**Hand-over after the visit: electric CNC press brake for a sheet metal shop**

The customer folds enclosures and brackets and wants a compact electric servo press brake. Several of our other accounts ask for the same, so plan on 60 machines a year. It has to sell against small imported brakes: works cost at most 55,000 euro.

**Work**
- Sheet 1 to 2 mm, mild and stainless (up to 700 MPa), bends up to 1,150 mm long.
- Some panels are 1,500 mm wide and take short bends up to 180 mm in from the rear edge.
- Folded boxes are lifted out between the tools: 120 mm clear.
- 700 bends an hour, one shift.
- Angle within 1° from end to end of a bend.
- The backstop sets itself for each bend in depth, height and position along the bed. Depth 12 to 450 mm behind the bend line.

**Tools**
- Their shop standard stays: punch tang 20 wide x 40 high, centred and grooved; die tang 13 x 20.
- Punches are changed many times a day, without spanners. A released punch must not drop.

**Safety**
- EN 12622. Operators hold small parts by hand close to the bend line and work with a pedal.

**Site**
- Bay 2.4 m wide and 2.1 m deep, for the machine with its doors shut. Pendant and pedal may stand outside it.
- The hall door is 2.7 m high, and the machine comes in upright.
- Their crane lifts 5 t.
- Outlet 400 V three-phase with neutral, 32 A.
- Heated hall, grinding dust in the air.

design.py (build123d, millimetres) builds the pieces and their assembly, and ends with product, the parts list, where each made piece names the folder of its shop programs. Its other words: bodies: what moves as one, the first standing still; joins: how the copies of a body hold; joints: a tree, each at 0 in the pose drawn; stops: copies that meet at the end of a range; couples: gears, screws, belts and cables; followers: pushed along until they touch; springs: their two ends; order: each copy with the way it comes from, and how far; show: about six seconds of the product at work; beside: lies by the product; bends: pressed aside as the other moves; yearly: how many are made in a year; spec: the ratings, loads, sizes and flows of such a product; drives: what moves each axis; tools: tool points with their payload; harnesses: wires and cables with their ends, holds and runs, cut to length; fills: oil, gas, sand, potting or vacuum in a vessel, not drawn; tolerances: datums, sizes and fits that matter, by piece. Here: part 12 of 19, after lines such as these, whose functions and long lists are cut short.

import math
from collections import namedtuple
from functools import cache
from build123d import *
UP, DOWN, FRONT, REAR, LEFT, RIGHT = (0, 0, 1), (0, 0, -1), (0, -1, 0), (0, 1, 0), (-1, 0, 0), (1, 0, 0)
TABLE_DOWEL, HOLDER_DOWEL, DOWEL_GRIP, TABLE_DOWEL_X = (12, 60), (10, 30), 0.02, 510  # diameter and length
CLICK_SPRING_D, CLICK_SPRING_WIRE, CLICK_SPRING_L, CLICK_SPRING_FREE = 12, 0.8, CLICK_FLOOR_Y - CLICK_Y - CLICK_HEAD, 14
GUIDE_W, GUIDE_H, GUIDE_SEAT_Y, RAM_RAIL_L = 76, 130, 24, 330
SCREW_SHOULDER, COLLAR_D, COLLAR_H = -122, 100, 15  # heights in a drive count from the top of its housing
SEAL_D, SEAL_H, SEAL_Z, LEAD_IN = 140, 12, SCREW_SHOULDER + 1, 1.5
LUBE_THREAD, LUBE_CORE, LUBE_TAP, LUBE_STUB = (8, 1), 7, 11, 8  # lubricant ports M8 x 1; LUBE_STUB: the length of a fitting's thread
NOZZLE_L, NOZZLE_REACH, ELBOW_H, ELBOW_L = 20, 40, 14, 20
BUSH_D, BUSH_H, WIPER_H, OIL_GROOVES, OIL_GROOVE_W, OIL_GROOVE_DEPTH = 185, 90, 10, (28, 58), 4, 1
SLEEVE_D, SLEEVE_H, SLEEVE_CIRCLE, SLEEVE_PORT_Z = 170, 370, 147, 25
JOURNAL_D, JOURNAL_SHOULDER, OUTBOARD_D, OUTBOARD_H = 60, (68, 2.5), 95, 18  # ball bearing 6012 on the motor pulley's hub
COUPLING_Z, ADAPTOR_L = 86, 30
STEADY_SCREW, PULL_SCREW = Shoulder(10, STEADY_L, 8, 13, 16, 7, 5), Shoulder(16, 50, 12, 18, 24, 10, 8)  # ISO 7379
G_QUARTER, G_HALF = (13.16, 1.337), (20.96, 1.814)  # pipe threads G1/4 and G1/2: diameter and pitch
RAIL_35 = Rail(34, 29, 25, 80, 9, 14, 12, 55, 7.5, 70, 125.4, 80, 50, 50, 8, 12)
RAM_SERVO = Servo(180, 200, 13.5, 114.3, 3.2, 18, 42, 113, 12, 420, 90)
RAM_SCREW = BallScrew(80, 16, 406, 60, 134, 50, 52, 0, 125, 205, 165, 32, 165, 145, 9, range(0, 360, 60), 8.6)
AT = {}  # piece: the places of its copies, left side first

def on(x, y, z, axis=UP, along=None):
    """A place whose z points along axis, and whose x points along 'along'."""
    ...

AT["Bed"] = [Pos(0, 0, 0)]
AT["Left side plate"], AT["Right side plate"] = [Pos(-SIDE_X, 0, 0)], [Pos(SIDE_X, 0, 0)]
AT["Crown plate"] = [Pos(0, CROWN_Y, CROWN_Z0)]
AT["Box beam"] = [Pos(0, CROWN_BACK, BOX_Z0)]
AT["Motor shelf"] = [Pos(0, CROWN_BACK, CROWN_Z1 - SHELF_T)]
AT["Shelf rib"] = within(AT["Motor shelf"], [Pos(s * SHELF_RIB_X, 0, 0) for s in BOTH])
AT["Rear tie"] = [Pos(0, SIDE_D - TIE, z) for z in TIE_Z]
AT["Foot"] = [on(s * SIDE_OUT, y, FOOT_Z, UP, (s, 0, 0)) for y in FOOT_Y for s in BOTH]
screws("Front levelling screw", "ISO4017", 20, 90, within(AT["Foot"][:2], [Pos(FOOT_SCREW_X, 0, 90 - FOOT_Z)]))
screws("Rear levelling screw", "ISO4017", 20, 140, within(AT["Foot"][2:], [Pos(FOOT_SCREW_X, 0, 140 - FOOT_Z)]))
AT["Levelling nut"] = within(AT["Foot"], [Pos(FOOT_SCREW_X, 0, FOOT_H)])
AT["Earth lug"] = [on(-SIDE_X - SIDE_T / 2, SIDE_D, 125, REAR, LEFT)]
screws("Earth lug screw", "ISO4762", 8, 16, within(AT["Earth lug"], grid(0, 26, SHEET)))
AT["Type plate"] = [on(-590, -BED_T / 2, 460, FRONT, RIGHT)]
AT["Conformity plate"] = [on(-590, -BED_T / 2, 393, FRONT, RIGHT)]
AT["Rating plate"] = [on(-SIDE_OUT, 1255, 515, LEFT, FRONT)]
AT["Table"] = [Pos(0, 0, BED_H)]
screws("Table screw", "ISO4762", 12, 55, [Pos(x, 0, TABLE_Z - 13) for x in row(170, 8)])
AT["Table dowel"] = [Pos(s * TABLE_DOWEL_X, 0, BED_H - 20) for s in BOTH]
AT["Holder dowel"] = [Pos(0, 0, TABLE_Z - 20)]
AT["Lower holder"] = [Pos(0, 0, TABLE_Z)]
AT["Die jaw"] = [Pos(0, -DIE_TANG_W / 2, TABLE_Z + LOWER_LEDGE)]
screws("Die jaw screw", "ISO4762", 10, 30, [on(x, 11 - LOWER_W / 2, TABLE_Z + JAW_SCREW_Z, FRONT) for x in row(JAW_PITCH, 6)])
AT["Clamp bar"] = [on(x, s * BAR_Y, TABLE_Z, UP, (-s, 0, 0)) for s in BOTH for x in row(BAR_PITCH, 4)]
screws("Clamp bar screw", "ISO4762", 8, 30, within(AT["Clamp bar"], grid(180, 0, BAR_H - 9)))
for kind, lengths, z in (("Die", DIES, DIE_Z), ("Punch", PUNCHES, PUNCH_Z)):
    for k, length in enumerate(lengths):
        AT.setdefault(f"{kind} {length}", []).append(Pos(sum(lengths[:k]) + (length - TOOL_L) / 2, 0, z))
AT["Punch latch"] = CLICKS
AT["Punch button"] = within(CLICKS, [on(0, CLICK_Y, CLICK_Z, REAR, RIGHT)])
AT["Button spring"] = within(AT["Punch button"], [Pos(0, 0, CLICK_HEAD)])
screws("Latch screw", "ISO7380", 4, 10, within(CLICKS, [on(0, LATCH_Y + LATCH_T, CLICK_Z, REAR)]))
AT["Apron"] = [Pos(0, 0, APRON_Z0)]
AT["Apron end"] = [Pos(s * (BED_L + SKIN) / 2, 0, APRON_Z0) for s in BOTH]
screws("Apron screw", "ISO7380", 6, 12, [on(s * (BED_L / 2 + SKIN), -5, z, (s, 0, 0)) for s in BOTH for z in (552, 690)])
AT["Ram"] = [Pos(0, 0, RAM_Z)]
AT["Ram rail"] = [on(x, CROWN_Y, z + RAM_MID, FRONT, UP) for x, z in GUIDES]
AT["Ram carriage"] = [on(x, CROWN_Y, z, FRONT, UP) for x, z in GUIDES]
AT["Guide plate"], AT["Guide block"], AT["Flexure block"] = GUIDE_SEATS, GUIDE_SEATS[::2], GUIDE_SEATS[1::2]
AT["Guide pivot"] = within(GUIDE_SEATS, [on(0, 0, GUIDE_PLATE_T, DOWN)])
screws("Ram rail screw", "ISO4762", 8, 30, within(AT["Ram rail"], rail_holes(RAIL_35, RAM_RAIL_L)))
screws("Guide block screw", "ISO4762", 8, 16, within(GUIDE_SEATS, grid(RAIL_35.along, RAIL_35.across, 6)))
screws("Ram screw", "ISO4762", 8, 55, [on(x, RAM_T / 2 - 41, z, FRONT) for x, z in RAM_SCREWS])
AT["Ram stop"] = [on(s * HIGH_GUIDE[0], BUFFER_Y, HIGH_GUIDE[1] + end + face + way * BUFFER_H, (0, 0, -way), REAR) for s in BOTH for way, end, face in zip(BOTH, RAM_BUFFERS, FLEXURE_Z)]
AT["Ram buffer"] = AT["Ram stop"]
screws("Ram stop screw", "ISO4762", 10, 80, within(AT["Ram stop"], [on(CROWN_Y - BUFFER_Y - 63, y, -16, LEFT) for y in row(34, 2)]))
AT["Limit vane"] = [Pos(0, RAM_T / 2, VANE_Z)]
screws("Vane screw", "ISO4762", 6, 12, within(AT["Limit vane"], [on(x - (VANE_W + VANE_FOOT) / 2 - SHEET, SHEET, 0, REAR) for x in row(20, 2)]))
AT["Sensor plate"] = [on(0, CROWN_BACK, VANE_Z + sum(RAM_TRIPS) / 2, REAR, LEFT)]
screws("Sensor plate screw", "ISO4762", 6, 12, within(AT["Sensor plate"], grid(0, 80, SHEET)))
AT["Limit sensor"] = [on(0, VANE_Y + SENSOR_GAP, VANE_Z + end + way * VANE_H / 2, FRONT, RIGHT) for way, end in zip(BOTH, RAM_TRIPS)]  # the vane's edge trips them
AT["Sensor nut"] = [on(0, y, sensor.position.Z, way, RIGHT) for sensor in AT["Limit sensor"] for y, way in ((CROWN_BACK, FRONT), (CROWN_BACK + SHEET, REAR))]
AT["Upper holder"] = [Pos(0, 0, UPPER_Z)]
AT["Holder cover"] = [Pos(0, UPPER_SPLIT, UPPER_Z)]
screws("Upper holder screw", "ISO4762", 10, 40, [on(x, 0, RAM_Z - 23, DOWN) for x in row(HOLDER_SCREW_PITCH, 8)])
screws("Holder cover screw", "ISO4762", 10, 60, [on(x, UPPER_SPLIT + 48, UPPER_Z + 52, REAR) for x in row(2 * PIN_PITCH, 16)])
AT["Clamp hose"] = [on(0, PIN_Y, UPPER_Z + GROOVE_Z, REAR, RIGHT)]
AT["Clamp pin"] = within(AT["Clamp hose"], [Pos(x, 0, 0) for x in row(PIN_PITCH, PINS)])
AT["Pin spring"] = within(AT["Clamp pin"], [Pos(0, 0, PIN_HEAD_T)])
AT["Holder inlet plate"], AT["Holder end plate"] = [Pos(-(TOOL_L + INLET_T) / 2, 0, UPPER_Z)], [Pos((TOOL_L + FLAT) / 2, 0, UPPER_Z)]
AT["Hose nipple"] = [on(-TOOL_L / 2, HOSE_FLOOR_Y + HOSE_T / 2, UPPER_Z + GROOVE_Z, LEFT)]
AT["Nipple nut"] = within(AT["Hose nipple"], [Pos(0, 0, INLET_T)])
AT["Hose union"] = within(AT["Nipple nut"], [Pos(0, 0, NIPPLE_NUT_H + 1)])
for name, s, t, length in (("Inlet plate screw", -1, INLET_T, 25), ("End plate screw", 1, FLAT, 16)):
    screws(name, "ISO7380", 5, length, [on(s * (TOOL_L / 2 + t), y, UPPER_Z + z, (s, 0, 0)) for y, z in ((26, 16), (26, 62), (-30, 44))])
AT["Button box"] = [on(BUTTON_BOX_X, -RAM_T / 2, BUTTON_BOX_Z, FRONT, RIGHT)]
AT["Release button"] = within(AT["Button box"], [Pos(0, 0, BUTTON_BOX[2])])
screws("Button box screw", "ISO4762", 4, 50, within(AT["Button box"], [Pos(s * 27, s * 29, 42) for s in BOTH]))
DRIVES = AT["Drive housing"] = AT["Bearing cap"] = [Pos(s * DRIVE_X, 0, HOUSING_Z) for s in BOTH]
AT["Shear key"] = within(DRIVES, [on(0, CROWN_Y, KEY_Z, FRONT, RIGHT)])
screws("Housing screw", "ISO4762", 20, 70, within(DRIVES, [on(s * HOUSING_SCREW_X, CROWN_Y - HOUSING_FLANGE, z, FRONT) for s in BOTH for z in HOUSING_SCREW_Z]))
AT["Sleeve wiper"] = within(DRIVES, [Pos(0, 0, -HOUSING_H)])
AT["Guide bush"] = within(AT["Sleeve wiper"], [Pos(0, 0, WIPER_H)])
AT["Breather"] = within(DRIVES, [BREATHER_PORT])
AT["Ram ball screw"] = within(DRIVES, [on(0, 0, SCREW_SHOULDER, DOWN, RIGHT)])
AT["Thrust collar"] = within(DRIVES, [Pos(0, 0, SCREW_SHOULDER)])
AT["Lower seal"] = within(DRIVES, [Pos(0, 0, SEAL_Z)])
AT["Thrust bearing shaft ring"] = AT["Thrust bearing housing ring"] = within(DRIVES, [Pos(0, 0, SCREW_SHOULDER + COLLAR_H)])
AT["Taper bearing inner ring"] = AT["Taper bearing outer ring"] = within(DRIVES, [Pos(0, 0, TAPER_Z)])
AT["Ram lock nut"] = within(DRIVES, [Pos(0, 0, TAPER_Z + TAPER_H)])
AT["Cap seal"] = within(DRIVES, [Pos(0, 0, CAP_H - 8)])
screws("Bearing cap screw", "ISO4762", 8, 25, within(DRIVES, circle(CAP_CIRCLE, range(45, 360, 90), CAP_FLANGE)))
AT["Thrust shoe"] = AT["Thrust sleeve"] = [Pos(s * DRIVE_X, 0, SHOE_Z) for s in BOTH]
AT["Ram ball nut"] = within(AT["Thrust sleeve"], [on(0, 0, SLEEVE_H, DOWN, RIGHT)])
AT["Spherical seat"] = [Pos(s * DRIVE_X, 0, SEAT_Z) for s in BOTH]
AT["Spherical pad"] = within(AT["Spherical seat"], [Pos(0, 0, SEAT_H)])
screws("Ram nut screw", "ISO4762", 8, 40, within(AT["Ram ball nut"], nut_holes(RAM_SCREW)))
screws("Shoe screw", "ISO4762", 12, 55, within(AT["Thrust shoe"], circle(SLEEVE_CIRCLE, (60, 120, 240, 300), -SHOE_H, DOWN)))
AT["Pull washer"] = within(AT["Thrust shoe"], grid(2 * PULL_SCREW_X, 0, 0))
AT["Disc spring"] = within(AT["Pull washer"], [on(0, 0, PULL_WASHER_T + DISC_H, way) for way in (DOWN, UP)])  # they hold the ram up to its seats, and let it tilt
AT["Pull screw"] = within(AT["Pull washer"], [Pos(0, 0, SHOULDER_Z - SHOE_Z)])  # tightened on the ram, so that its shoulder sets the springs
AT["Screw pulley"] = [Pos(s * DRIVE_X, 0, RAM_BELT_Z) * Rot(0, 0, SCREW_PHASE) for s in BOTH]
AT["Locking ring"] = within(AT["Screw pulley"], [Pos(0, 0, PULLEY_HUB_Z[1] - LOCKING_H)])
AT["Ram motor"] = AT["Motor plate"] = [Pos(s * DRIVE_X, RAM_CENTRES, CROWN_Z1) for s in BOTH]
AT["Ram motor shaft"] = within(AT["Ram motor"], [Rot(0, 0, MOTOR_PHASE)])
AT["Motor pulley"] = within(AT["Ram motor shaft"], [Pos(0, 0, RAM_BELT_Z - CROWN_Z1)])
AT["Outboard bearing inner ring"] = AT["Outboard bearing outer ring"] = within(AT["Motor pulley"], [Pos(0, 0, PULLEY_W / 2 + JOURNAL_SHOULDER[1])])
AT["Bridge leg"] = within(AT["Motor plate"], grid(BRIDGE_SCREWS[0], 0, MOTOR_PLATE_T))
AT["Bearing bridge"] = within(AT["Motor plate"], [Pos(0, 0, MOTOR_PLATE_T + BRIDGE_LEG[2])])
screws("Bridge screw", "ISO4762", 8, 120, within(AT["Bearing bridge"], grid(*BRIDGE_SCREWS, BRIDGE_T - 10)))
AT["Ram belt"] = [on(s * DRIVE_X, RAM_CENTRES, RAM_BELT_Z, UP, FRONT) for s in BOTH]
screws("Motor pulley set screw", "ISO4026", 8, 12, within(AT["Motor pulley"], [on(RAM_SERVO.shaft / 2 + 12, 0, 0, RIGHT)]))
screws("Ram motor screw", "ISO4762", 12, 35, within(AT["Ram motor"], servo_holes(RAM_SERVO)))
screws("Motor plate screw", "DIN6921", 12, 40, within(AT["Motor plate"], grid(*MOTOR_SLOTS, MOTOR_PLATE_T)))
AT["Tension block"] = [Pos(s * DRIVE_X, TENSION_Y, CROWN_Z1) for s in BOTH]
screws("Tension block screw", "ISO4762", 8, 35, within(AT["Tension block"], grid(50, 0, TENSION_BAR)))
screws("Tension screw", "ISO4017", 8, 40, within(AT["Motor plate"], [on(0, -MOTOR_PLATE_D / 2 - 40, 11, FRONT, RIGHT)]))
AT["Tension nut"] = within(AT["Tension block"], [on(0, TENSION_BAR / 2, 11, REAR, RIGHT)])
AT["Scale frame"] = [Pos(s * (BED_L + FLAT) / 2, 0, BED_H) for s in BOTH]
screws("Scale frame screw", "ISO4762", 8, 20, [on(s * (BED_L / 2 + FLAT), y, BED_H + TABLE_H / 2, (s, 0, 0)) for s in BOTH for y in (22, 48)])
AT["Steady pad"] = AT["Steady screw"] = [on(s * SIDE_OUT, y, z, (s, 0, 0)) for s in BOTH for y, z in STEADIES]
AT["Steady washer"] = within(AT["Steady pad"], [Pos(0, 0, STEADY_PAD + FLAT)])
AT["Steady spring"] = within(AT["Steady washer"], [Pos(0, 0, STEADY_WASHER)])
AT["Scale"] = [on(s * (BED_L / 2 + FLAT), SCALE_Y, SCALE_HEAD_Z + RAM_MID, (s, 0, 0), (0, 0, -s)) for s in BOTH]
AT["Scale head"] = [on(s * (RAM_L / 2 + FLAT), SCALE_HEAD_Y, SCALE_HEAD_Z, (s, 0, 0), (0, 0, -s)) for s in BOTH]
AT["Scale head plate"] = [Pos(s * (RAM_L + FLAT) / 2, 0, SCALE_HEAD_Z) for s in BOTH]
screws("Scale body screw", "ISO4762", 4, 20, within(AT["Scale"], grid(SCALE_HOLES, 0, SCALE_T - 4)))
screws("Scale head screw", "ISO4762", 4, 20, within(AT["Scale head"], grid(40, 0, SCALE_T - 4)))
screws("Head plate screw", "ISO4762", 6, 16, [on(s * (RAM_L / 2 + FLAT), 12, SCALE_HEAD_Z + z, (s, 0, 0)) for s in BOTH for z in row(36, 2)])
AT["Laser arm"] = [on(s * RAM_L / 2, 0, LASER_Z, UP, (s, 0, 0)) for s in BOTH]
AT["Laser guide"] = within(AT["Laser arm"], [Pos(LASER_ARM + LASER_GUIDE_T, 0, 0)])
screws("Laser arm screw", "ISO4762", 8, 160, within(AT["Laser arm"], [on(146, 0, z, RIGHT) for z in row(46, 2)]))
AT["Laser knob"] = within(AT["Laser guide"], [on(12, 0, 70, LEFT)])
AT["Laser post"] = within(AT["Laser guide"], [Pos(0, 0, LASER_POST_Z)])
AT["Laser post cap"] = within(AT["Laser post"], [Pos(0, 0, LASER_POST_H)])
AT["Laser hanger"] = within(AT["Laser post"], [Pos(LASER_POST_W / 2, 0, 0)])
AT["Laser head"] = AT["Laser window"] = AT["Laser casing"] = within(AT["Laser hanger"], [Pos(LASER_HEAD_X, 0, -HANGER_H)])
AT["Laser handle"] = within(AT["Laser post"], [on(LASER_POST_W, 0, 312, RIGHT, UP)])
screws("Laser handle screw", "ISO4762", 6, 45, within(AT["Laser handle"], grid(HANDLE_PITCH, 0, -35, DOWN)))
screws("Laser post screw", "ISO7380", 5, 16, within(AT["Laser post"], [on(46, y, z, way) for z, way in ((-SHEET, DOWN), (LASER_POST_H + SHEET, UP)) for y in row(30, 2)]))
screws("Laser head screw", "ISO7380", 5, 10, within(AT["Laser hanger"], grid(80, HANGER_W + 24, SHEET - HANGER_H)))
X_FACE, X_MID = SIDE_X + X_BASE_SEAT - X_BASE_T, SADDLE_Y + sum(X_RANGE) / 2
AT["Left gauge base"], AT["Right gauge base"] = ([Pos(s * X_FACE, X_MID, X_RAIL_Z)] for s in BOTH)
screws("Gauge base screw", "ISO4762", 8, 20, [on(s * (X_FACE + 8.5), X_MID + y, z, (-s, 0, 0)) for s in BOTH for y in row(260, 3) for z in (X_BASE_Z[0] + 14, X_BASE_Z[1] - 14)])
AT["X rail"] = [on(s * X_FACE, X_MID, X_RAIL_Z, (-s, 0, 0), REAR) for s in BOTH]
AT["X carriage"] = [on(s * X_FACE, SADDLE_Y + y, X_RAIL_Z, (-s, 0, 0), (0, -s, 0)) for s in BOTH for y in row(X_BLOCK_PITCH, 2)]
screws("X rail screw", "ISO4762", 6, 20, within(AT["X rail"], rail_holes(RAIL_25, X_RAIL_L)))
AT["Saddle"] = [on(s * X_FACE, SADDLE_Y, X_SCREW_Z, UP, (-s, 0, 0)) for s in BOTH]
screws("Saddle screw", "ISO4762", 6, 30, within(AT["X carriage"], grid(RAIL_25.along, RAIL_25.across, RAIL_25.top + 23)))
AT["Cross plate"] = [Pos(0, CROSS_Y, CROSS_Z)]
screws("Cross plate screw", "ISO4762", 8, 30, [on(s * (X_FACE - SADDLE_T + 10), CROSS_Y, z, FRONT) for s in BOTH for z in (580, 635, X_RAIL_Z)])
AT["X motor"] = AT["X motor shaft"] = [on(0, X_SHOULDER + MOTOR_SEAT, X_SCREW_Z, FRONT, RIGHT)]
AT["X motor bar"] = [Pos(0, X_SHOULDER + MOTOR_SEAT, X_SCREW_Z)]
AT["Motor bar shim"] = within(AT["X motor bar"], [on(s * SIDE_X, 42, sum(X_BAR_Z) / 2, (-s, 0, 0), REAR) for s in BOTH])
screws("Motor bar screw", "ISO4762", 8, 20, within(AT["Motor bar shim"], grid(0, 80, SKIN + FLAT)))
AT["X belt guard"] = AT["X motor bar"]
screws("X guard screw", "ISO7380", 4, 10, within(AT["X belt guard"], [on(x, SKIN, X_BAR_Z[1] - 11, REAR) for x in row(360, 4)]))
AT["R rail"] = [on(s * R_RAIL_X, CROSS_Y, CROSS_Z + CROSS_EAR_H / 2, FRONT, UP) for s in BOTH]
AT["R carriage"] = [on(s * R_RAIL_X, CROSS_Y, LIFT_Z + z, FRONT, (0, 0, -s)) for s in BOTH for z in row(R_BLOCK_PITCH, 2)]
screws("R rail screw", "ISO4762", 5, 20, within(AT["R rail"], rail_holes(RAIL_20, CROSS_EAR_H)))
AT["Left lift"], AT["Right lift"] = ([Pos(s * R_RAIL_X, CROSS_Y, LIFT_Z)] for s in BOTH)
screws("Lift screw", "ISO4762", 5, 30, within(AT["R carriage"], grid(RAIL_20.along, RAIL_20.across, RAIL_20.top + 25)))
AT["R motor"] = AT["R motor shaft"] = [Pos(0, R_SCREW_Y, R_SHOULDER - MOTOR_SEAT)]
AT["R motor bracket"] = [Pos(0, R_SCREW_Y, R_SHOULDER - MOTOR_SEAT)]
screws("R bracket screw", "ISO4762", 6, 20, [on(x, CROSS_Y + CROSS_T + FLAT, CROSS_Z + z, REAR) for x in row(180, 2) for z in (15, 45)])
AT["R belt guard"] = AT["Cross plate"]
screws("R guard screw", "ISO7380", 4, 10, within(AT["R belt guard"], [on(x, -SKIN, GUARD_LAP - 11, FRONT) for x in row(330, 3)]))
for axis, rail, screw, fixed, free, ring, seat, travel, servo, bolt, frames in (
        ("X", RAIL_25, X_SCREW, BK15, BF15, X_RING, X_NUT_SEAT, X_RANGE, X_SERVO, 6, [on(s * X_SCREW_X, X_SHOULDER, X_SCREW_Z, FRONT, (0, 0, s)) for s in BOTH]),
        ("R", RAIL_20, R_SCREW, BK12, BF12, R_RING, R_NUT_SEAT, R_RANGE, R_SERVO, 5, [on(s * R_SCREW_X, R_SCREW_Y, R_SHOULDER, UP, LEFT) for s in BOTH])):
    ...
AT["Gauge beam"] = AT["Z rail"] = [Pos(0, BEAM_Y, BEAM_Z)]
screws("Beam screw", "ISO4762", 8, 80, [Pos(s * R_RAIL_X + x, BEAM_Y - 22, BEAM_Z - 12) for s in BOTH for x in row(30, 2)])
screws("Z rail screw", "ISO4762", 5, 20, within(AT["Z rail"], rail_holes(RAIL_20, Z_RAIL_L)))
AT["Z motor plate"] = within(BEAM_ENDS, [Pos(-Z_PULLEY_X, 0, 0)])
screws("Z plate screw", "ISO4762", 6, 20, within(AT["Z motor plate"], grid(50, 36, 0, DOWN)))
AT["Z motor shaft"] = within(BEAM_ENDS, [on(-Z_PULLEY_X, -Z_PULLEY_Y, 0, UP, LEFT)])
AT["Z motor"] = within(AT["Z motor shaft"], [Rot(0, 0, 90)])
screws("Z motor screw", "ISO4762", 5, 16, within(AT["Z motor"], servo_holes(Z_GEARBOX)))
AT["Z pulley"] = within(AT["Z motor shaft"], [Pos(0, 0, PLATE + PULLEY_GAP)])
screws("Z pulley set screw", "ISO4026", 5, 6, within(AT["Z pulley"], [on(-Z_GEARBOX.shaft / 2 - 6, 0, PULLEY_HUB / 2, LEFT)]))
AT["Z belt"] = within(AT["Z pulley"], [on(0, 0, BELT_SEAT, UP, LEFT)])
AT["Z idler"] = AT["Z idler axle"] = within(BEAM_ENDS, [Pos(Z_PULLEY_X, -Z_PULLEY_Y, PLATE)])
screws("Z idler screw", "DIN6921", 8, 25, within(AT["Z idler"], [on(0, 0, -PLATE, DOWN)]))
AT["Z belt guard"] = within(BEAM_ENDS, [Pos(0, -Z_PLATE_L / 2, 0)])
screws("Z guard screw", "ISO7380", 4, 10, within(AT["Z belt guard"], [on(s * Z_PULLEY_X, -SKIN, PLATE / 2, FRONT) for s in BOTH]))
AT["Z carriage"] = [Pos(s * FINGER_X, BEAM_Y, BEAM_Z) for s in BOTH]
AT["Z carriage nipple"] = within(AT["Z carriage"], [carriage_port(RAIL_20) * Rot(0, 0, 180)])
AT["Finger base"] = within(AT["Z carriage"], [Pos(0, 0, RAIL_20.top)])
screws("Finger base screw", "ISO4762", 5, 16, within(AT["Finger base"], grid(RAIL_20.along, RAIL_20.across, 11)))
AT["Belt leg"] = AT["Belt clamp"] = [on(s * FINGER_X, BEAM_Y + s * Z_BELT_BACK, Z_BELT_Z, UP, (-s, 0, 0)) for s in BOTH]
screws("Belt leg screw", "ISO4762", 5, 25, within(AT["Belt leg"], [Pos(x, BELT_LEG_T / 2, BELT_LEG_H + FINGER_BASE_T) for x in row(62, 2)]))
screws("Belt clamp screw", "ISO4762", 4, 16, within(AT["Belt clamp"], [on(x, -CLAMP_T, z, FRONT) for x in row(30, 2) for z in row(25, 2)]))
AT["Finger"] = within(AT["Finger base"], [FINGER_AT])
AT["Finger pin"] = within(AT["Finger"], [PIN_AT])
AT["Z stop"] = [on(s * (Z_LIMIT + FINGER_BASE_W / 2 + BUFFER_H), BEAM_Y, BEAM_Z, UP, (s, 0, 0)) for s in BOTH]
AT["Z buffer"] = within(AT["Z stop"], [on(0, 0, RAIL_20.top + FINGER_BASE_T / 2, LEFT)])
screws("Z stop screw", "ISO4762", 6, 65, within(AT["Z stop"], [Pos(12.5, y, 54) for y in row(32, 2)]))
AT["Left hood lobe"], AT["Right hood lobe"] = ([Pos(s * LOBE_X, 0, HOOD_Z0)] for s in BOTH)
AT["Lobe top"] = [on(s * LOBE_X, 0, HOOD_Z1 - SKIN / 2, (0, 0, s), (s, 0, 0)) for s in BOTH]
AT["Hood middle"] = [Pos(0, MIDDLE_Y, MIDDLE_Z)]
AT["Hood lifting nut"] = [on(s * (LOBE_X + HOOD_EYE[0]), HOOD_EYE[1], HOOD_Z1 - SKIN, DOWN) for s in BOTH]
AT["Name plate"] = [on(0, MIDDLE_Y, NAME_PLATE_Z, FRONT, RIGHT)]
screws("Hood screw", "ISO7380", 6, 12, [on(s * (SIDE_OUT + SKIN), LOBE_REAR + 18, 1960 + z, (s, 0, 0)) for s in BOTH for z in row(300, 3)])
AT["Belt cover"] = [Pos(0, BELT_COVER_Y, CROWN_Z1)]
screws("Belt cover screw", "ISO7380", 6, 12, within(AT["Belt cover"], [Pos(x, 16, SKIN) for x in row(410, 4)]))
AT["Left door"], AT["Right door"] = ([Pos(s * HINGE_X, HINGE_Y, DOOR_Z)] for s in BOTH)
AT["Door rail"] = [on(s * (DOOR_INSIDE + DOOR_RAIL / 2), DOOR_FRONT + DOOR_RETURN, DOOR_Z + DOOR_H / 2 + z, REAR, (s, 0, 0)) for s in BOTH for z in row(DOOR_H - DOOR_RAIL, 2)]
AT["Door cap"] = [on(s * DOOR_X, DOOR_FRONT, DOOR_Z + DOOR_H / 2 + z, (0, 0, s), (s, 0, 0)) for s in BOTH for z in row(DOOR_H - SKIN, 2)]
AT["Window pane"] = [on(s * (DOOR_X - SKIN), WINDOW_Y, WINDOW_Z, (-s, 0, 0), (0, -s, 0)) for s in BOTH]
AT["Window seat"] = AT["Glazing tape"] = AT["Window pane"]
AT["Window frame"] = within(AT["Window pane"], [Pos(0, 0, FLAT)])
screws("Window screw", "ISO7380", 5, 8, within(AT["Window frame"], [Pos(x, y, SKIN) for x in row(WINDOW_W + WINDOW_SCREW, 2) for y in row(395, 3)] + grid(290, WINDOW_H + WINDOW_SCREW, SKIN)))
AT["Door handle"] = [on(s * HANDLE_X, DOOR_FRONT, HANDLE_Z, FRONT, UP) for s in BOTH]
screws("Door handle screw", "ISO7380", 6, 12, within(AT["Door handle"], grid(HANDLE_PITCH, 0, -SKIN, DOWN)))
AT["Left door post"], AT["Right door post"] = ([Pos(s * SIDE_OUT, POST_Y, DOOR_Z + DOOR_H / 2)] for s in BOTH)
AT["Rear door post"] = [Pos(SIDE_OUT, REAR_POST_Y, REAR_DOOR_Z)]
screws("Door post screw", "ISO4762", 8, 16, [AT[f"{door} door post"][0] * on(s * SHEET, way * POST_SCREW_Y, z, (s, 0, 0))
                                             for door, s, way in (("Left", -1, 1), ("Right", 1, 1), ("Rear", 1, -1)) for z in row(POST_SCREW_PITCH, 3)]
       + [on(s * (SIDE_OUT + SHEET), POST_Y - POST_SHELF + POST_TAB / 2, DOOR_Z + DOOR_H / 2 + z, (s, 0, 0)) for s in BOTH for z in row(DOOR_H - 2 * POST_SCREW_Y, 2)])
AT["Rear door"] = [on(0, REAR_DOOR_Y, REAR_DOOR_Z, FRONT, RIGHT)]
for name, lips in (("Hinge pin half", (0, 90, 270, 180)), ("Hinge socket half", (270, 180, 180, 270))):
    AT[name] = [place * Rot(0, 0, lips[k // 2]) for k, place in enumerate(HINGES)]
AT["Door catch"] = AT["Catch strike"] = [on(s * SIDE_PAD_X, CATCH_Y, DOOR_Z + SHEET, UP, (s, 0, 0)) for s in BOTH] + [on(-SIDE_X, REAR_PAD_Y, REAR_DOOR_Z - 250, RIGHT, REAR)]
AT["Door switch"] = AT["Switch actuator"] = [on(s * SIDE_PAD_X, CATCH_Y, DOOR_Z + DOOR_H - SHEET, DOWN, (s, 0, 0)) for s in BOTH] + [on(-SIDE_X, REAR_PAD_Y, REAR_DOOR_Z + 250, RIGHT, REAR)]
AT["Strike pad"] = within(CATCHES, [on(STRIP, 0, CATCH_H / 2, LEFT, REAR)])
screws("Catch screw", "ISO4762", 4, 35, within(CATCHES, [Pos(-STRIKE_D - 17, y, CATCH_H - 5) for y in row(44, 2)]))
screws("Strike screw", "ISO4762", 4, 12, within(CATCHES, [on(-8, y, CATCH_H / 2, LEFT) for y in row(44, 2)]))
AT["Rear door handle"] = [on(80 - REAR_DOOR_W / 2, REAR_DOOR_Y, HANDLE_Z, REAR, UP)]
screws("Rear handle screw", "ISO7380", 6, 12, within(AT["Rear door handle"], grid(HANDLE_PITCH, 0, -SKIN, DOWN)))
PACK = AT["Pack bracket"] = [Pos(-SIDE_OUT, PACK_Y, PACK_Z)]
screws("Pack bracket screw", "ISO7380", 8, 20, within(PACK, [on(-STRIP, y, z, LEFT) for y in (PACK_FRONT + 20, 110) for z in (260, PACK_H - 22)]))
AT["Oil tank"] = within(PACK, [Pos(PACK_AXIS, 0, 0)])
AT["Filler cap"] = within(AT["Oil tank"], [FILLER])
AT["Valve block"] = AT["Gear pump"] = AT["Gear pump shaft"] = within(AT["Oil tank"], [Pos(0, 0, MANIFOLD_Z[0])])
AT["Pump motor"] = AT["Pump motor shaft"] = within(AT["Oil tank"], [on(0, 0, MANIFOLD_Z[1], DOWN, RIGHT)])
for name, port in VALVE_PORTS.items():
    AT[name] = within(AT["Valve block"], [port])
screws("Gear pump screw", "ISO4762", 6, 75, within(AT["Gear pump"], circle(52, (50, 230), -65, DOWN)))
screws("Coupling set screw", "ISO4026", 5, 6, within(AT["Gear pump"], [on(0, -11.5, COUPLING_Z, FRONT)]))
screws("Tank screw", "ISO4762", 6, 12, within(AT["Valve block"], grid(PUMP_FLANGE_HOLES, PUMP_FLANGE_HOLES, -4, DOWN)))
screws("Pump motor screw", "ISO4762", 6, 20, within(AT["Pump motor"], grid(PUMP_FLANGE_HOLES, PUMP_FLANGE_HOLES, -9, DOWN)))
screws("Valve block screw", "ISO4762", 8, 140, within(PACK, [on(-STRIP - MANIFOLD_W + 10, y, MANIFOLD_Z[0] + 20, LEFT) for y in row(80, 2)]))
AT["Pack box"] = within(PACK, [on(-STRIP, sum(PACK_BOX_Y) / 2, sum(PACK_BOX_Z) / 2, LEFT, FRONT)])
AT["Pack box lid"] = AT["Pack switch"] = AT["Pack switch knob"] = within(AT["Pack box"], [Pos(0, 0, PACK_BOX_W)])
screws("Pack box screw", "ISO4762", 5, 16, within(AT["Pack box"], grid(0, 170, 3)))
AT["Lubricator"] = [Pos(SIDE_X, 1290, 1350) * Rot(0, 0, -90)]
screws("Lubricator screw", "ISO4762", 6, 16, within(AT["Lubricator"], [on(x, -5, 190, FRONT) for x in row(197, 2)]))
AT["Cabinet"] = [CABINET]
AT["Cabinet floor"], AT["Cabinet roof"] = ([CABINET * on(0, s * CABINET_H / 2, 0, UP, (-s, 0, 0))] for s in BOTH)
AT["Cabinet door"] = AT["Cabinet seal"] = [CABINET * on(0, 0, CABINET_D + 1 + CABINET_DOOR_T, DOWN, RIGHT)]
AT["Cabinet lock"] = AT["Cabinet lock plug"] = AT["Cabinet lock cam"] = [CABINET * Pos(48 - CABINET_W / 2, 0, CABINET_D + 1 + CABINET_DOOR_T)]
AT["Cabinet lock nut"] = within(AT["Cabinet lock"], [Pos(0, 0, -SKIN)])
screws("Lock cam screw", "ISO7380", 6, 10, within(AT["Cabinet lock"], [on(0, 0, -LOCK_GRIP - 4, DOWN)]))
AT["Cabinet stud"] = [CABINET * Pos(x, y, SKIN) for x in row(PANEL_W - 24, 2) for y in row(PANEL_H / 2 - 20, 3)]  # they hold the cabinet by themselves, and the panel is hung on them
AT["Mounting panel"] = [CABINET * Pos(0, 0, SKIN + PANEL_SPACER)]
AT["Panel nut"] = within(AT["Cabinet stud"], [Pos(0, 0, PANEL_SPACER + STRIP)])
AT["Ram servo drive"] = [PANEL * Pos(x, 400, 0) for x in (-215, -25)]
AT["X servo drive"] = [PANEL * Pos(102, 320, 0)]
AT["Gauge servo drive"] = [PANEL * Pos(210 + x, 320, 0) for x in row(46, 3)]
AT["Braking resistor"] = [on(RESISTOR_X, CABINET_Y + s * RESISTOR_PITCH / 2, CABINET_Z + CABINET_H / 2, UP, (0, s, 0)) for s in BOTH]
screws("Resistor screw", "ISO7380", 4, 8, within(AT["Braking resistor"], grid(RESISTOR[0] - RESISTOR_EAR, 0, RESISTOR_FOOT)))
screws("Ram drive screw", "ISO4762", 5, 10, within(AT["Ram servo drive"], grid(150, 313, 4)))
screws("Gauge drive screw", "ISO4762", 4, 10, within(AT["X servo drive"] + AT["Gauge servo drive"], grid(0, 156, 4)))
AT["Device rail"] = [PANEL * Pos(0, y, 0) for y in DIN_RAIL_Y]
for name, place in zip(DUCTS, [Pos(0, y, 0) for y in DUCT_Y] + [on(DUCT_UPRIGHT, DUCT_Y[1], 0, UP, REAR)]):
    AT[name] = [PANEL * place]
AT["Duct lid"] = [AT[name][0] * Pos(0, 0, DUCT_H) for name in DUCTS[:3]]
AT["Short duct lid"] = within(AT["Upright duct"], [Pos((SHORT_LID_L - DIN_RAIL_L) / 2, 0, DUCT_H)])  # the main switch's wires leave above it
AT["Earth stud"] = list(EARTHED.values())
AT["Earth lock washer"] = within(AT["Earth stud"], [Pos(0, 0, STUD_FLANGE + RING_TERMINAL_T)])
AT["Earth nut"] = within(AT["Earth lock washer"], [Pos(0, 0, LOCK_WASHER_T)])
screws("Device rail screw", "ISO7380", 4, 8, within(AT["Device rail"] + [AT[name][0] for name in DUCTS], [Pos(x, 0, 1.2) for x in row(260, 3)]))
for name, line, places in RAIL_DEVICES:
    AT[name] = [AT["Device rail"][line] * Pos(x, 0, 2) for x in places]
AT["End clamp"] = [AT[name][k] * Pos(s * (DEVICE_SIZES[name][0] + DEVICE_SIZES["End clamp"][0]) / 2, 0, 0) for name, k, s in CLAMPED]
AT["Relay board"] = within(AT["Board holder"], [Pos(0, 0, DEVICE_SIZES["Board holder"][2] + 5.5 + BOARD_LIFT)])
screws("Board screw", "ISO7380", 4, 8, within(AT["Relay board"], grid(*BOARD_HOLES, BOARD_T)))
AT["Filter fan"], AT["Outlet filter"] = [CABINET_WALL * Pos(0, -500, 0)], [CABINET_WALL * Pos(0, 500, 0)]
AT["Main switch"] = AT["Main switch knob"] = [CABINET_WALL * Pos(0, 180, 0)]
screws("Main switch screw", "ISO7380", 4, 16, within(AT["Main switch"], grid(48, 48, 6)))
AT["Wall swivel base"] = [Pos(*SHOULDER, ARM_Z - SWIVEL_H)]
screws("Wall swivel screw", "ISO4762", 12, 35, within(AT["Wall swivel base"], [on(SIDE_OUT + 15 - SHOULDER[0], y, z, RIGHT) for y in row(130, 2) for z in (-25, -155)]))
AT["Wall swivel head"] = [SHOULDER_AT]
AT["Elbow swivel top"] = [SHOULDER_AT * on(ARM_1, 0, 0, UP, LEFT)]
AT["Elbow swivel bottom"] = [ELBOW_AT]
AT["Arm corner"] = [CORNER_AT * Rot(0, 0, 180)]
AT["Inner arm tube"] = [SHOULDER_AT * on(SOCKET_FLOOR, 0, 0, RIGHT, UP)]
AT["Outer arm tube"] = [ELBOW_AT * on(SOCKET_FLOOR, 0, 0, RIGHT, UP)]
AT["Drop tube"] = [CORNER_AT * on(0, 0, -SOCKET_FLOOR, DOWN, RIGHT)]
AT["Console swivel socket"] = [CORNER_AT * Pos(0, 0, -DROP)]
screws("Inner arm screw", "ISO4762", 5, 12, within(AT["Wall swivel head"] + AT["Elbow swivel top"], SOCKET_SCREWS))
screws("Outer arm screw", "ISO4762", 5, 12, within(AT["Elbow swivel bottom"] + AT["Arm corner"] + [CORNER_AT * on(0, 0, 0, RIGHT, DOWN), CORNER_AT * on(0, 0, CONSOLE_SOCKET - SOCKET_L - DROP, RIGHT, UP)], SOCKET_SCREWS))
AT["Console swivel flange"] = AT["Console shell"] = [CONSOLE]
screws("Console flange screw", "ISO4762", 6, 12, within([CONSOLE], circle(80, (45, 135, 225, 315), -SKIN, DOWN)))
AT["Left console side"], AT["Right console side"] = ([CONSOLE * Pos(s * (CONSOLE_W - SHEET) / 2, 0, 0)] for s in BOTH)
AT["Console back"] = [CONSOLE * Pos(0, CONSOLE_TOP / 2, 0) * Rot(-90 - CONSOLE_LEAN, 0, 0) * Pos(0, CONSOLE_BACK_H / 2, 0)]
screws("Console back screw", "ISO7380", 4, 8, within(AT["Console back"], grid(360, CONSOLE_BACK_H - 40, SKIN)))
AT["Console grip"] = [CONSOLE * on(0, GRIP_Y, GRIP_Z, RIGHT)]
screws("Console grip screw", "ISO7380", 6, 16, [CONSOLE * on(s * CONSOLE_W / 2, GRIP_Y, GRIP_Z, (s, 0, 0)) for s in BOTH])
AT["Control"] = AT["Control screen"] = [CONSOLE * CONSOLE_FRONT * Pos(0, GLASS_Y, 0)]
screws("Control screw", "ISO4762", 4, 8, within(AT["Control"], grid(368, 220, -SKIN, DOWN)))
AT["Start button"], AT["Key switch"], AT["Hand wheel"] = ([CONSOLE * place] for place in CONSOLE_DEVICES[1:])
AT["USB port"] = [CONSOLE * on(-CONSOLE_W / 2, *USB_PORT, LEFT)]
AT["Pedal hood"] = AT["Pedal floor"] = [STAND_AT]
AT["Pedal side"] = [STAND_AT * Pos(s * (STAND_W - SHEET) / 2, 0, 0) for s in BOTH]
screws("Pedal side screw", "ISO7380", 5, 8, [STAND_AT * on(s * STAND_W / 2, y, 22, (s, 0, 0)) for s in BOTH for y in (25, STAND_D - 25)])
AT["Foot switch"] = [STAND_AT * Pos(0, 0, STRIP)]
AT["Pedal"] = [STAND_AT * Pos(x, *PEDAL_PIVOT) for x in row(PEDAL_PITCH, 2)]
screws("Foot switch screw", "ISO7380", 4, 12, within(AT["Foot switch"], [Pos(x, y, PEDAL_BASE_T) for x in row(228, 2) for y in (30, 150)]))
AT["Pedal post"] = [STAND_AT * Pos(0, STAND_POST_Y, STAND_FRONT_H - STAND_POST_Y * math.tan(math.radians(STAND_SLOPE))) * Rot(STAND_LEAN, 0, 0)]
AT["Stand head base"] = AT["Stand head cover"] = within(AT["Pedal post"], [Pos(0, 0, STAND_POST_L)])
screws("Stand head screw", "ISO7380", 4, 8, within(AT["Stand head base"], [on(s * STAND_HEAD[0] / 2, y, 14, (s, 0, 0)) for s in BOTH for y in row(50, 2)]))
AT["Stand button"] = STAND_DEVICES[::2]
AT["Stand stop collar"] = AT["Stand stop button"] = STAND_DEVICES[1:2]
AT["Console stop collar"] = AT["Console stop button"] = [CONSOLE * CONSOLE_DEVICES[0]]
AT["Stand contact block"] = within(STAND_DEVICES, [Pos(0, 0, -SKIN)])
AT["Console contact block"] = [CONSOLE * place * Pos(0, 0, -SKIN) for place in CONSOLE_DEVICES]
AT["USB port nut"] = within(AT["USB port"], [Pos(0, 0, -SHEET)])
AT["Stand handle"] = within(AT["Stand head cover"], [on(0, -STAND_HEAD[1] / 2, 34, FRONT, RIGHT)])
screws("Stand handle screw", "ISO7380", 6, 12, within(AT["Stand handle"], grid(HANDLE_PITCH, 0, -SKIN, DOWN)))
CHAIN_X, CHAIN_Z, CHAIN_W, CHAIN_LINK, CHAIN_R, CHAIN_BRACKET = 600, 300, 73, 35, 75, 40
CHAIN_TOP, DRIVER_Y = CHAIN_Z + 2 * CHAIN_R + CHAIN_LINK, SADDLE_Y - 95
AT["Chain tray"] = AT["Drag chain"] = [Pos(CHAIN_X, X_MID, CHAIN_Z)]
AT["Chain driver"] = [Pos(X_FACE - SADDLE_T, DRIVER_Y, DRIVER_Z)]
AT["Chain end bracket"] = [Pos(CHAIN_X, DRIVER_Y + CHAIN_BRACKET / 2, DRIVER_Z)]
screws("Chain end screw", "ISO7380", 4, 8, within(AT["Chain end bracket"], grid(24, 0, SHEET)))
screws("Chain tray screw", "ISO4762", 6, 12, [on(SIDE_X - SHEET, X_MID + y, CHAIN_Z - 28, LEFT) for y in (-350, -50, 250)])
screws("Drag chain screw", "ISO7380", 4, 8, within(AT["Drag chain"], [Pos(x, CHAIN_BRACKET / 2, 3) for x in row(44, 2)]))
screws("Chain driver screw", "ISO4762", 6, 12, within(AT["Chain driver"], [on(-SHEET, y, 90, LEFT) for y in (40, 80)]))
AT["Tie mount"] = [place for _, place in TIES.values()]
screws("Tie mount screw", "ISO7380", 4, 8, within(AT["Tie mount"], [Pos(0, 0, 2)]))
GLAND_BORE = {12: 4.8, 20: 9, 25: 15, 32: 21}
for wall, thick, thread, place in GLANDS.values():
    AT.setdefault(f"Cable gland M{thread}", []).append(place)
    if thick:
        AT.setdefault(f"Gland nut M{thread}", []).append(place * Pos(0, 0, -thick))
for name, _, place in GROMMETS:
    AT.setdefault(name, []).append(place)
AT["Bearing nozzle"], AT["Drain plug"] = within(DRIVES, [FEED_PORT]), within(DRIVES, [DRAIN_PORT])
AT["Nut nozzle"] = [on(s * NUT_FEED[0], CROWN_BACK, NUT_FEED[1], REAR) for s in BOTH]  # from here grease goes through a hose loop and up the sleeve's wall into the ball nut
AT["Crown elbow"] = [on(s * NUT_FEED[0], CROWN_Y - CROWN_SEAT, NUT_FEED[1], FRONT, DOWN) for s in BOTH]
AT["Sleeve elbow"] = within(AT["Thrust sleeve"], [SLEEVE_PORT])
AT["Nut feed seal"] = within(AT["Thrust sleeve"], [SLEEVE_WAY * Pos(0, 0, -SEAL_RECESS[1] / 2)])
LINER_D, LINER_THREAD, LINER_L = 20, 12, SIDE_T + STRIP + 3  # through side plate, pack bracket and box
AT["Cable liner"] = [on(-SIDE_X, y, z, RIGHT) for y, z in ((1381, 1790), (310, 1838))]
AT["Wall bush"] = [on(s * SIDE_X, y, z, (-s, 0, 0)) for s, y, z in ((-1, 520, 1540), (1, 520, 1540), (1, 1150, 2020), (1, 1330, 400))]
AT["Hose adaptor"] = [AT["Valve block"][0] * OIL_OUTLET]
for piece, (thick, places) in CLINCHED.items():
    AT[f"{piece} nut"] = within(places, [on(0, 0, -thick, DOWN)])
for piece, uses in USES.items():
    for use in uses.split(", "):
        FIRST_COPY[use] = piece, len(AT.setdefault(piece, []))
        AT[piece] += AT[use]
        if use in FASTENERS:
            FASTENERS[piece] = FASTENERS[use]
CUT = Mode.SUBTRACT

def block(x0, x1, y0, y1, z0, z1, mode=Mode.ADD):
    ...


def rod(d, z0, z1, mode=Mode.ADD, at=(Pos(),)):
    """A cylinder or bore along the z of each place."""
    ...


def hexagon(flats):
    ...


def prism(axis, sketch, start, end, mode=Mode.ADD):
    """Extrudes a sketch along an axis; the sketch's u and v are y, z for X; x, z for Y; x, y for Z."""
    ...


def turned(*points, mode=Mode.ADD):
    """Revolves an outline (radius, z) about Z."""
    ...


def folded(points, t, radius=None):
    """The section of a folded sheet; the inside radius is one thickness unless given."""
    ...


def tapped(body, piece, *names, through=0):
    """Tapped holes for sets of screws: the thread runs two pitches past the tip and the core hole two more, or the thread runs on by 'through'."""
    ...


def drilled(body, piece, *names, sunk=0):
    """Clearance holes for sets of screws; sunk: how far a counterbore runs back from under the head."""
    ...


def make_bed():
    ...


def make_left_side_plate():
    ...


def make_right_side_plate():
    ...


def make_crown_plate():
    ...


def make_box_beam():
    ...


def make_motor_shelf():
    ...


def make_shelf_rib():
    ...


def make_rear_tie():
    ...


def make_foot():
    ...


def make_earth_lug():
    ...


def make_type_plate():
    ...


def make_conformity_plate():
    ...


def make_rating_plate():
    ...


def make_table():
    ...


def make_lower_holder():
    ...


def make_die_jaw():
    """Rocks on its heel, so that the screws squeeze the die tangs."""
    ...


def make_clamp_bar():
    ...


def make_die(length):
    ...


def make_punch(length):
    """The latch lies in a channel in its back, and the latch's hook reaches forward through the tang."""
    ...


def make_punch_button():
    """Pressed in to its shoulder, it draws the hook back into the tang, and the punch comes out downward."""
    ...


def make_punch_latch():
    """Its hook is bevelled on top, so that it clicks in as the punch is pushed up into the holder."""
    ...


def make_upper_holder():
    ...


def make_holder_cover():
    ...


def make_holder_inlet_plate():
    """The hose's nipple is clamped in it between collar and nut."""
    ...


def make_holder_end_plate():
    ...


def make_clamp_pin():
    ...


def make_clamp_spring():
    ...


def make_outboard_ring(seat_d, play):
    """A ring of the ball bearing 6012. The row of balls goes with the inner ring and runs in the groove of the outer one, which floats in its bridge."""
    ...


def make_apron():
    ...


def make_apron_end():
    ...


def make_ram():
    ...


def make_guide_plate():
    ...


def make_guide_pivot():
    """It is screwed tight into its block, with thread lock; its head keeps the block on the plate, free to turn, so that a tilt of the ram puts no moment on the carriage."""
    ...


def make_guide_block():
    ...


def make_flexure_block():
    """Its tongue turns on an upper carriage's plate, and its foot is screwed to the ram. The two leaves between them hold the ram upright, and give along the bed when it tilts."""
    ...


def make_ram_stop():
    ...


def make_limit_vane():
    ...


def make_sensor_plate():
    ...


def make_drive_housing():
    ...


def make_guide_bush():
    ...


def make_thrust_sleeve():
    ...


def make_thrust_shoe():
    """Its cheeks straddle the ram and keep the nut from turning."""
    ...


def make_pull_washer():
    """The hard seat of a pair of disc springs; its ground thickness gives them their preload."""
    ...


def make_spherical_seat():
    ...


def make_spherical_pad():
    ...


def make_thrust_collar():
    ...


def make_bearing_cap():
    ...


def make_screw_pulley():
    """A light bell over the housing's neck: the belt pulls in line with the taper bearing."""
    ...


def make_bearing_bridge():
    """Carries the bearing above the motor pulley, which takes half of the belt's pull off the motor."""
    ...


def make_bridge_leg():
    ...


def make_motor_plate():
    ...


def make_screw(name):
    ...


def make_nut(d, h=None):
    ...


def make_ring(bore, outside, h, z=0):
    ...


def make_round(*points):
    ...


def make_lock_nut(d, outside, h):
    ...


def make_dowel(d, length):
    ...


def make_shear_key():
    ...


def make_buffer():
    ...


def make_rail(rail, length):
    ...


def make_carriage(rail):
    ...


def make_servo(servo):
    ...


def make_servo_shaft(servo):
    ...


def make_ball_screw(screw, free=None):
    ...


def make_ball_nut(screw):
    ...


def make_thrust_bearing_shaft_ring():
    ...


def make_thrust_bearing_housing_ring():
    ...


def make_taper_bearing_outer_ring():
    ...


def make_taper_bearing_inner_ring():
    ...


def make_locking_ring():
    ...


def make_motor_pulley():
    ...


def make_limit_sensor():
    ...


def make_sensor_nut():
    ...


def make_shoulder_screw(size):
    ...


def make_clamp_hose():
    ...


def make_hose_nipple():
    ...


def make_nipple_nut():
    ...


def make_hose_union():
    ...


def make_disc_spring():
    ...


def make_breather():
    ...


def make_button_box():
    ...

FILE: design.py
def make_cable_gland(thread):
    with BuildPart() as gland:
        turned((0, -9), (thread / 2, -9), (thread / 2, 8), (thread / 2 + 2, 8), (thread / 2 + 2, 26, 5), (0, 26))
        prism("Z", hexagon(thread + 5), 0, 6)
        Hole(GLAND_BORE[thread] / 2)
        rod(thread - 5, -9, 4, CUT)
    return gland.part


def make_gland_nut(thread):
    with BuildPart() as nut:
        prism("Z", hexagon(thread + 6), -5, 0)
        Hole(thread / 2)
    return nut.part


def make_grommet(hole, wall):
    r = hole / 2
    lip = r + hole // 16
    return make_round((r - 3, -2.5), (lip, -2.5, 1), (lip, 0), (r, 0), (r, wall), (lip, wall), (lip, wall + 2.5, 1), (r - 3, wall + 2.5))


def make_conduit_bush(thread, length):
    r = thread / 2
    with BuildPart() as bush:
        turned((0, -length), (r - 1, -length), (r - 1, -LINER_THREAD - 1), (r, -LINER_THREAD), (r, 0), (0, 0))
        prism("Z", hexagon(thread + 4), 0, 4)
        Hole(r - 2.5)
    return bush.part


def make_hose_adaptor():
    with BuildPart() as adaptor:
        rod(G_QUARTER[0], -9, 0)
        prism("Z", hexagon(19), 0, 8)
        rod(19, 8, ADAPTOR_L)
        Hole(2.5)
    return adaptor.part


def make_drag_chain():
    bend, moving = -345, DRIVER_Y - X_MID + CHAIN_BRACKET
    with BuildPart() as chain:
        for wall, half, mode in ((0, CHAIN_W / 2, Mode.ADD), (3, CHAIN_W / 2 - 8, CUT)):
            top = CHAIN_TOP - CHAIN_Z - wall
            prism("X", folded([(moving, top), (bend + wall, top), (bend + wall, wall), (CHAIN_BRACKET, wall)], CHAIN_LINK - 2 * wall, CHAIN_R - CHAIN_LINK / 2 + wall - 0.5), -half, half, mode)
        block(8 - CHAIN_W / 2, CHAIN_W / 2 - 8, 0, CHAIN_BRACKET, 3, CHAIN_LINK, CUT)
        block(-18, 18, bend, moving, CHAIN_TOP - CHAIN_Z - 10, CHAIN_TOP - CHAIN_Z, CUT)  # cables are pressed in through this slot
        drilled(chain, "Drag chain", "Drag chain screw")
    return chain.part


def make_chain_end_bracket():
    """Its cheeks take the chain's last link."""
    half = CHAIN_W / 2 + 3.2
    with BuildPart() as bracket:
        block(-half, half, -CHAIN_BRACKET / 2, CHAIN_BRACKET / 2, -30, 0)
        block(3 - half, half - 3, -CHAIN_BRACKET / 2, CHAIN_BRACKET / 2, -30, -3.3, CUT)
        tapped(bracket, "Chain end bracket", "Chain end screw", through=1)
    return bracket.part


def make_grease_nozzle(reach=0):
    with BuildPart() as nozzle:
        rod(LUBE_THREAD[0], -LUBE_STUB, reach + NOZZLE_L)
        prism("Z", hexagon(12), 0, reach + 8)
        Hole(1.25)
    return nozzle.part


def make_grease_elbow():
    outlet = on(0, 0, ELBOW_H, RIGHT)
    with BuildPart() as elbow:
        rod(LUBE_THREAD[0], -LUBE_STUB, 2)
        block(-6, 6, -6, 6, 2, ELBOW_H + 6)
        rod(LUBE_THREAD[0], 0, ELBOW_L, at=[outlet])
        prism("X", Pos(0, ELBOW_H) * hexagon(10), ELBOW_L / 2, ELBOW_L)  # union nut
        rod(3, -LUBE_STUB, ELBOW_H + 2, CUT)
        rod(2.5, 0, ELBOW_L, CUT, [outlet])
    return elbow.part


def make_drain_plug():
    with BuildPart() as plug:
        rod(LUBE_THREAD[0], -LUBE_STUB, 0)
        prism("Z", hexagon(4), -LUBE_STUB / 2, 0, CUT)
    return plug.part


def make_o_ring(bore, cord):
    with BuildPart() as ring:
        Torus((bore + cord) / 2, cord / 2)
    return ring.part


# ================================================================ assembly
def placed(name, piece):
    return [place * piece for place in AT[name]]


if __name__ == "__main__":
    assembly = Compound(children=[
        *placed("Bed", make_bed()),  # Bed
        *placed("Left side plate", make_left_side_plate()),  # Left side plate
        *placed("Right side plate", make_right_side_plate()),  # Right side plate
        *placed("Crown plate", make_crown_plate()),  # Crown plate
        *placed("Box beam", make_box_beam()),  # Box beam
        *placed("Motor shelf", make_motor_shelf()),  # Motor shelf
        *placed("Shelf rib", make_shelf_rib()),  # Shelf rib
        *placed("Rear tie", make_rear_tie()),  # Rear tie
        *placed("Foot", make_foot()),  # Foot
        *placed("Front levelling screw", make_screw("Front levelling screw")),  # Front levelling screw
        *placed("Rear levelling screw", make_screw("Rear levelling screw")),  # Rear levelling screw
        *placed("Levelling nut", make_nut(20)),  # Levelling nut
        *placed("Earth lug", make_earth_lug()),  # Earth lug
        *placed("Earth lug screw", make_screw("Earth lug screw")),  # Earth lug screw
        *placed("Type plate", make_type_plate()),  # Type plate
        *placed("Conformity plate", make_conformity_plate()),  # Conformity plate
        *placed("Rating plate", make_rating_plate()),  # Rating plate
        *placed("Table", make_table()),  # Table
        *placed("Table screw", make_screw("Table screw")),  # Table screw
        *placed("Table dowel", make_dowel(*TABLE_DOWEL)),  # Table dowel
        *placed("Holder dowel", make_dowel(*HOLDER_DOWEL)),  # Holder dowel
        *placed("Lower holder", make_lower_holder()),  # Lower holder
        *placed("Die jaw", make_die_jaw()),  # Die jaw
        *placed("Die jaw screw", make_screw("Die jaw screw")),  # Die jaw screw
        *placed("Clamp bar", make_clamp_bar()),  # Clamp bar
        *placed("Cap screw M8x30", make_screw("Cap screw M8x30")),  # Cap screw M8x30
        *placed("Die 515", make_die(515)),  # Die 515
        *placed("Die 200", make_die(200)),  # Die 200
        *placed("Die 100", make_die(100)),  # Die 100
        *placed("Die 85", make_die(85)),  # Die 85
        *placed("Die 400", make_die(400)),  # Die 400
        *placed("Punch 100", make_punch(100)),  # Punch 100
        *placed("Punch 40", make_punch(40)),  # Punch 40
        *placed("Punch 305", make_punch(305)),  # Punch 305
        *placed("Punch 200", make_punch(200)),  # Punch 200
        *placed("Punch 515", make_punch(515)),  # Punch 515
        *placed("Punch button", make_punch_button()),  # Punch button
        *placed("Punch latch", make_punch_latch()),  # Punch latch
        *placed("Button spring", make_ring(CLICK_SPRING_D - 2 * CLICK_SPRING_WIRE, CLICK_SPRING_D, CLICK_SPRING_L)),  # Button spring
        *placed("Apron", make_apron()),  # Apron
        *placed("Apron end", make_apron_end()),  # Apron end
        *placed("Button screw M6x12", make_screw("Button screw M6x12")),  # Button screw M6x12
        *placed("Ram", make_ram()),  # Ram
        *placed("Ram rail", make_rail(RAIL_35, RAM_RAIL_L)),  # Ram rail
        *placed("Ram carriage", make_carriage(RAIL_35)),  # Ram carriage
        *placed("Guide plate", make_guide_plate()),  # Guide plate
        *placed("Guide pivot", make_guide_pivot()),  # Guide pivot
        *placed("Guide block", make_guide_block()),  # Guide block
        *placed("Flexure block", make_flexure_block()),  # Flexure block
        *placed("Guide block screw", make_screw("Guide block screw")),  # Guide block screw
        *placed("Ram screw", make_screw("Ram screw")),  # Ram screw
        *placed("Ram stop", make_ram_stop()),  # Ram stop
        *placed("Ram buffer", make_buffer()),  # Ram buffer
        *placed("Ram stop screw", make_screw("Ram stop screw")),  # Ram stop screw
        *placed("Limit vane", make_limit_vane()),  # Limit vane
        *placed("Cap screw M6x12", make_screw("Cap screw M6x12")),  # Cap screw M6x12
        *placed("Sensor plate", make_sensor_plate()),  # Sensor plate
        *placed("Limit sensor", make_limit_sensor()),  # Limit sensor
        *placed("Sensor nut", make_sensor_nut()),  # Sensor nut
        *placed("Upper holder", make_upper_holder()),  # Upper holder
        *placed("Holder cover", make_holder_cover()),  # Holder cover
        *placed("Upper holder screw", make_screw("Upper holder screw")),  # Upper holder screw
        *placed("Holder cover screw", make_screw("Holder cover screw")),  # Holder cover screw
        *placed("Clamp hose", make_clamp_hose()),  # Clamp hose
        *placed("Hose nipple", make_hose_nipple()),  # Hose nipple
        *placed("Nipple nut", make_nipple_nut()),  # Nipple nut
        *placed("Hose union", make_hose_union()),  # Hose union
        *placed("Clamp pin", make_clamp_pin()),  # Clamp pin
        *placed("Clamp spring", make_clamp_spring()),  # Clamp spring
        *placed("Holder inlet plate", make_holder_inlet_plate()),  # Holder inlet plate
        *placed("Holder end plate", make_holder_end_plate()),  # Holder end plate
        *placed("End plate screw", make_screw("End plate screw")),  # End plate screw
        *placed("Inlet plate screw", make_screw("Inlet plate screw")),  # Inlet plate screw
        *placed("Button box", make_button_box()),  # Button box
        *placed("Release button", make_round((0, 0), (15, 0), (15, 8), (12, 8), (12, 14, 2), (0, 14))),  # Release button
        *placed("Button box screw", make_screw("Button box screw")),  # Button box screw
        *placed("Drive housing", make_drive_housing()),  # Drive housing
        *placed("Breather", make_breather()),  # Breather
        *placed("Bearing cap", make_bearing_cap()),  # Bearing cap
        *placed("Shear key", make_shear_key()),  # Shear key
        *placed("Housing screw", make_screw("Housing screw")),  # Housing screw
        *placed("Guide bush", make_guide_bush()),  # Guide bush
        *placed("Sleeve wiper", make_ring(SLEEVE_D - 0.1, BUSH_D, WIPER_H)),  # Sleeve wiper
        *placed("Ram ball screw", make_ball_screw(RAM_SCREW)),  # Ram ball screw
        *placed("Thrust collar", make_thrust_collar()),  # Thrust collar
        *placed("Lower seal", make_ring(COLLAR_D, SEAL_D, SEAL_H)),  # Lower seal
        *placed("Thrust bearing shaft ring", make_thrust_bearing_shaft_ring()),  # Thrust bearing shaft ring
        *placed("Thrust bearing housing ring", make_thrust_bearing_housing_ring()),  # Thrust bearing housing ring
        *placed("Taper bearing inner ring", make_taper_bearing_inner_ring()),  # Taper bearing inner ring
        *placed("Taper bearing outer ring", make_taper_bearing_outer_ring()),  # Taper bearing outer ring
        *placed("Ram lock nut", make_lock_nut(60, 80, 16)),  # Ram lock nut
        *placed("Cap seal", make_ring(RAM_SCREW.end, 72, 8)),  # Cap seal
        *placed("Bearing cap screw", make_screw("Bearing cap screw")),  # Bearing cap screw
        *placed("Thrust shoe", make_thrust_shoe()),  # Thrust shoe
        *placed("Thrust sleeve", make_thrust_sleeve()),  # Thrust sleeve
        *placed("Ram ball nut", make_ball_nut(RAM_SCREW)),  # Ram ball nut
        *placed("Spherical seat", make_spherical_seat()),  # Spherical seat
        *placed("Spherical pad", make_spherical_pad()),  # Spherical pad
        *placed("Ram nut screw", make_screw("Ram nut screw")),  # Ram nut screw
        *placed("Shoe screw", make_screw("Shoe screw")),  # Shoe screw
        *placed("Pull screw", make_shoulder_screw(PULL_SCREW)),  # Pull screw
        *placed("Pull washer", make_pull_washer()),  # Pull washer
        *placed("Disc spring", make_disc_spring()),  # Disc spring
        *placed("Screw pulley", make_screw_pulley()),  # Screw pulley
        *placed("Locking ring", make_locking_ring()),  # Locking ring
        *placed("Ram motor", make_servo(RAM_SERVO)),  # Ram motor
        *placed("Motor plate", make_motor_plate()),  # Motor plate
        *placed("Ram motor shaft", make_servo_shaft(RAM_SERVO)),  # Ram motor shaft
        *placed("Motor pulley", make_motor_pulley()),  # Motor pulley
        *placed("Outboard bearing inner ring", make_outboard_ring(JOURNAL_D, 0)),  # Outboard bearing inner ring
        *placed("Outboard bearing outer ring", make_outboard_ring(OUTBOARD_D, 0.05)),  # Outboard bearing outer ring
        *placed("Bearing bridge", make_bearing_bridge()),  # Bearing bridge
        *placed("Bridge leg", make_bridge_leg()),  # Bridge leg
        *placed("Bridge screw", make_screw("Bridge screw")),  # Bridge screw
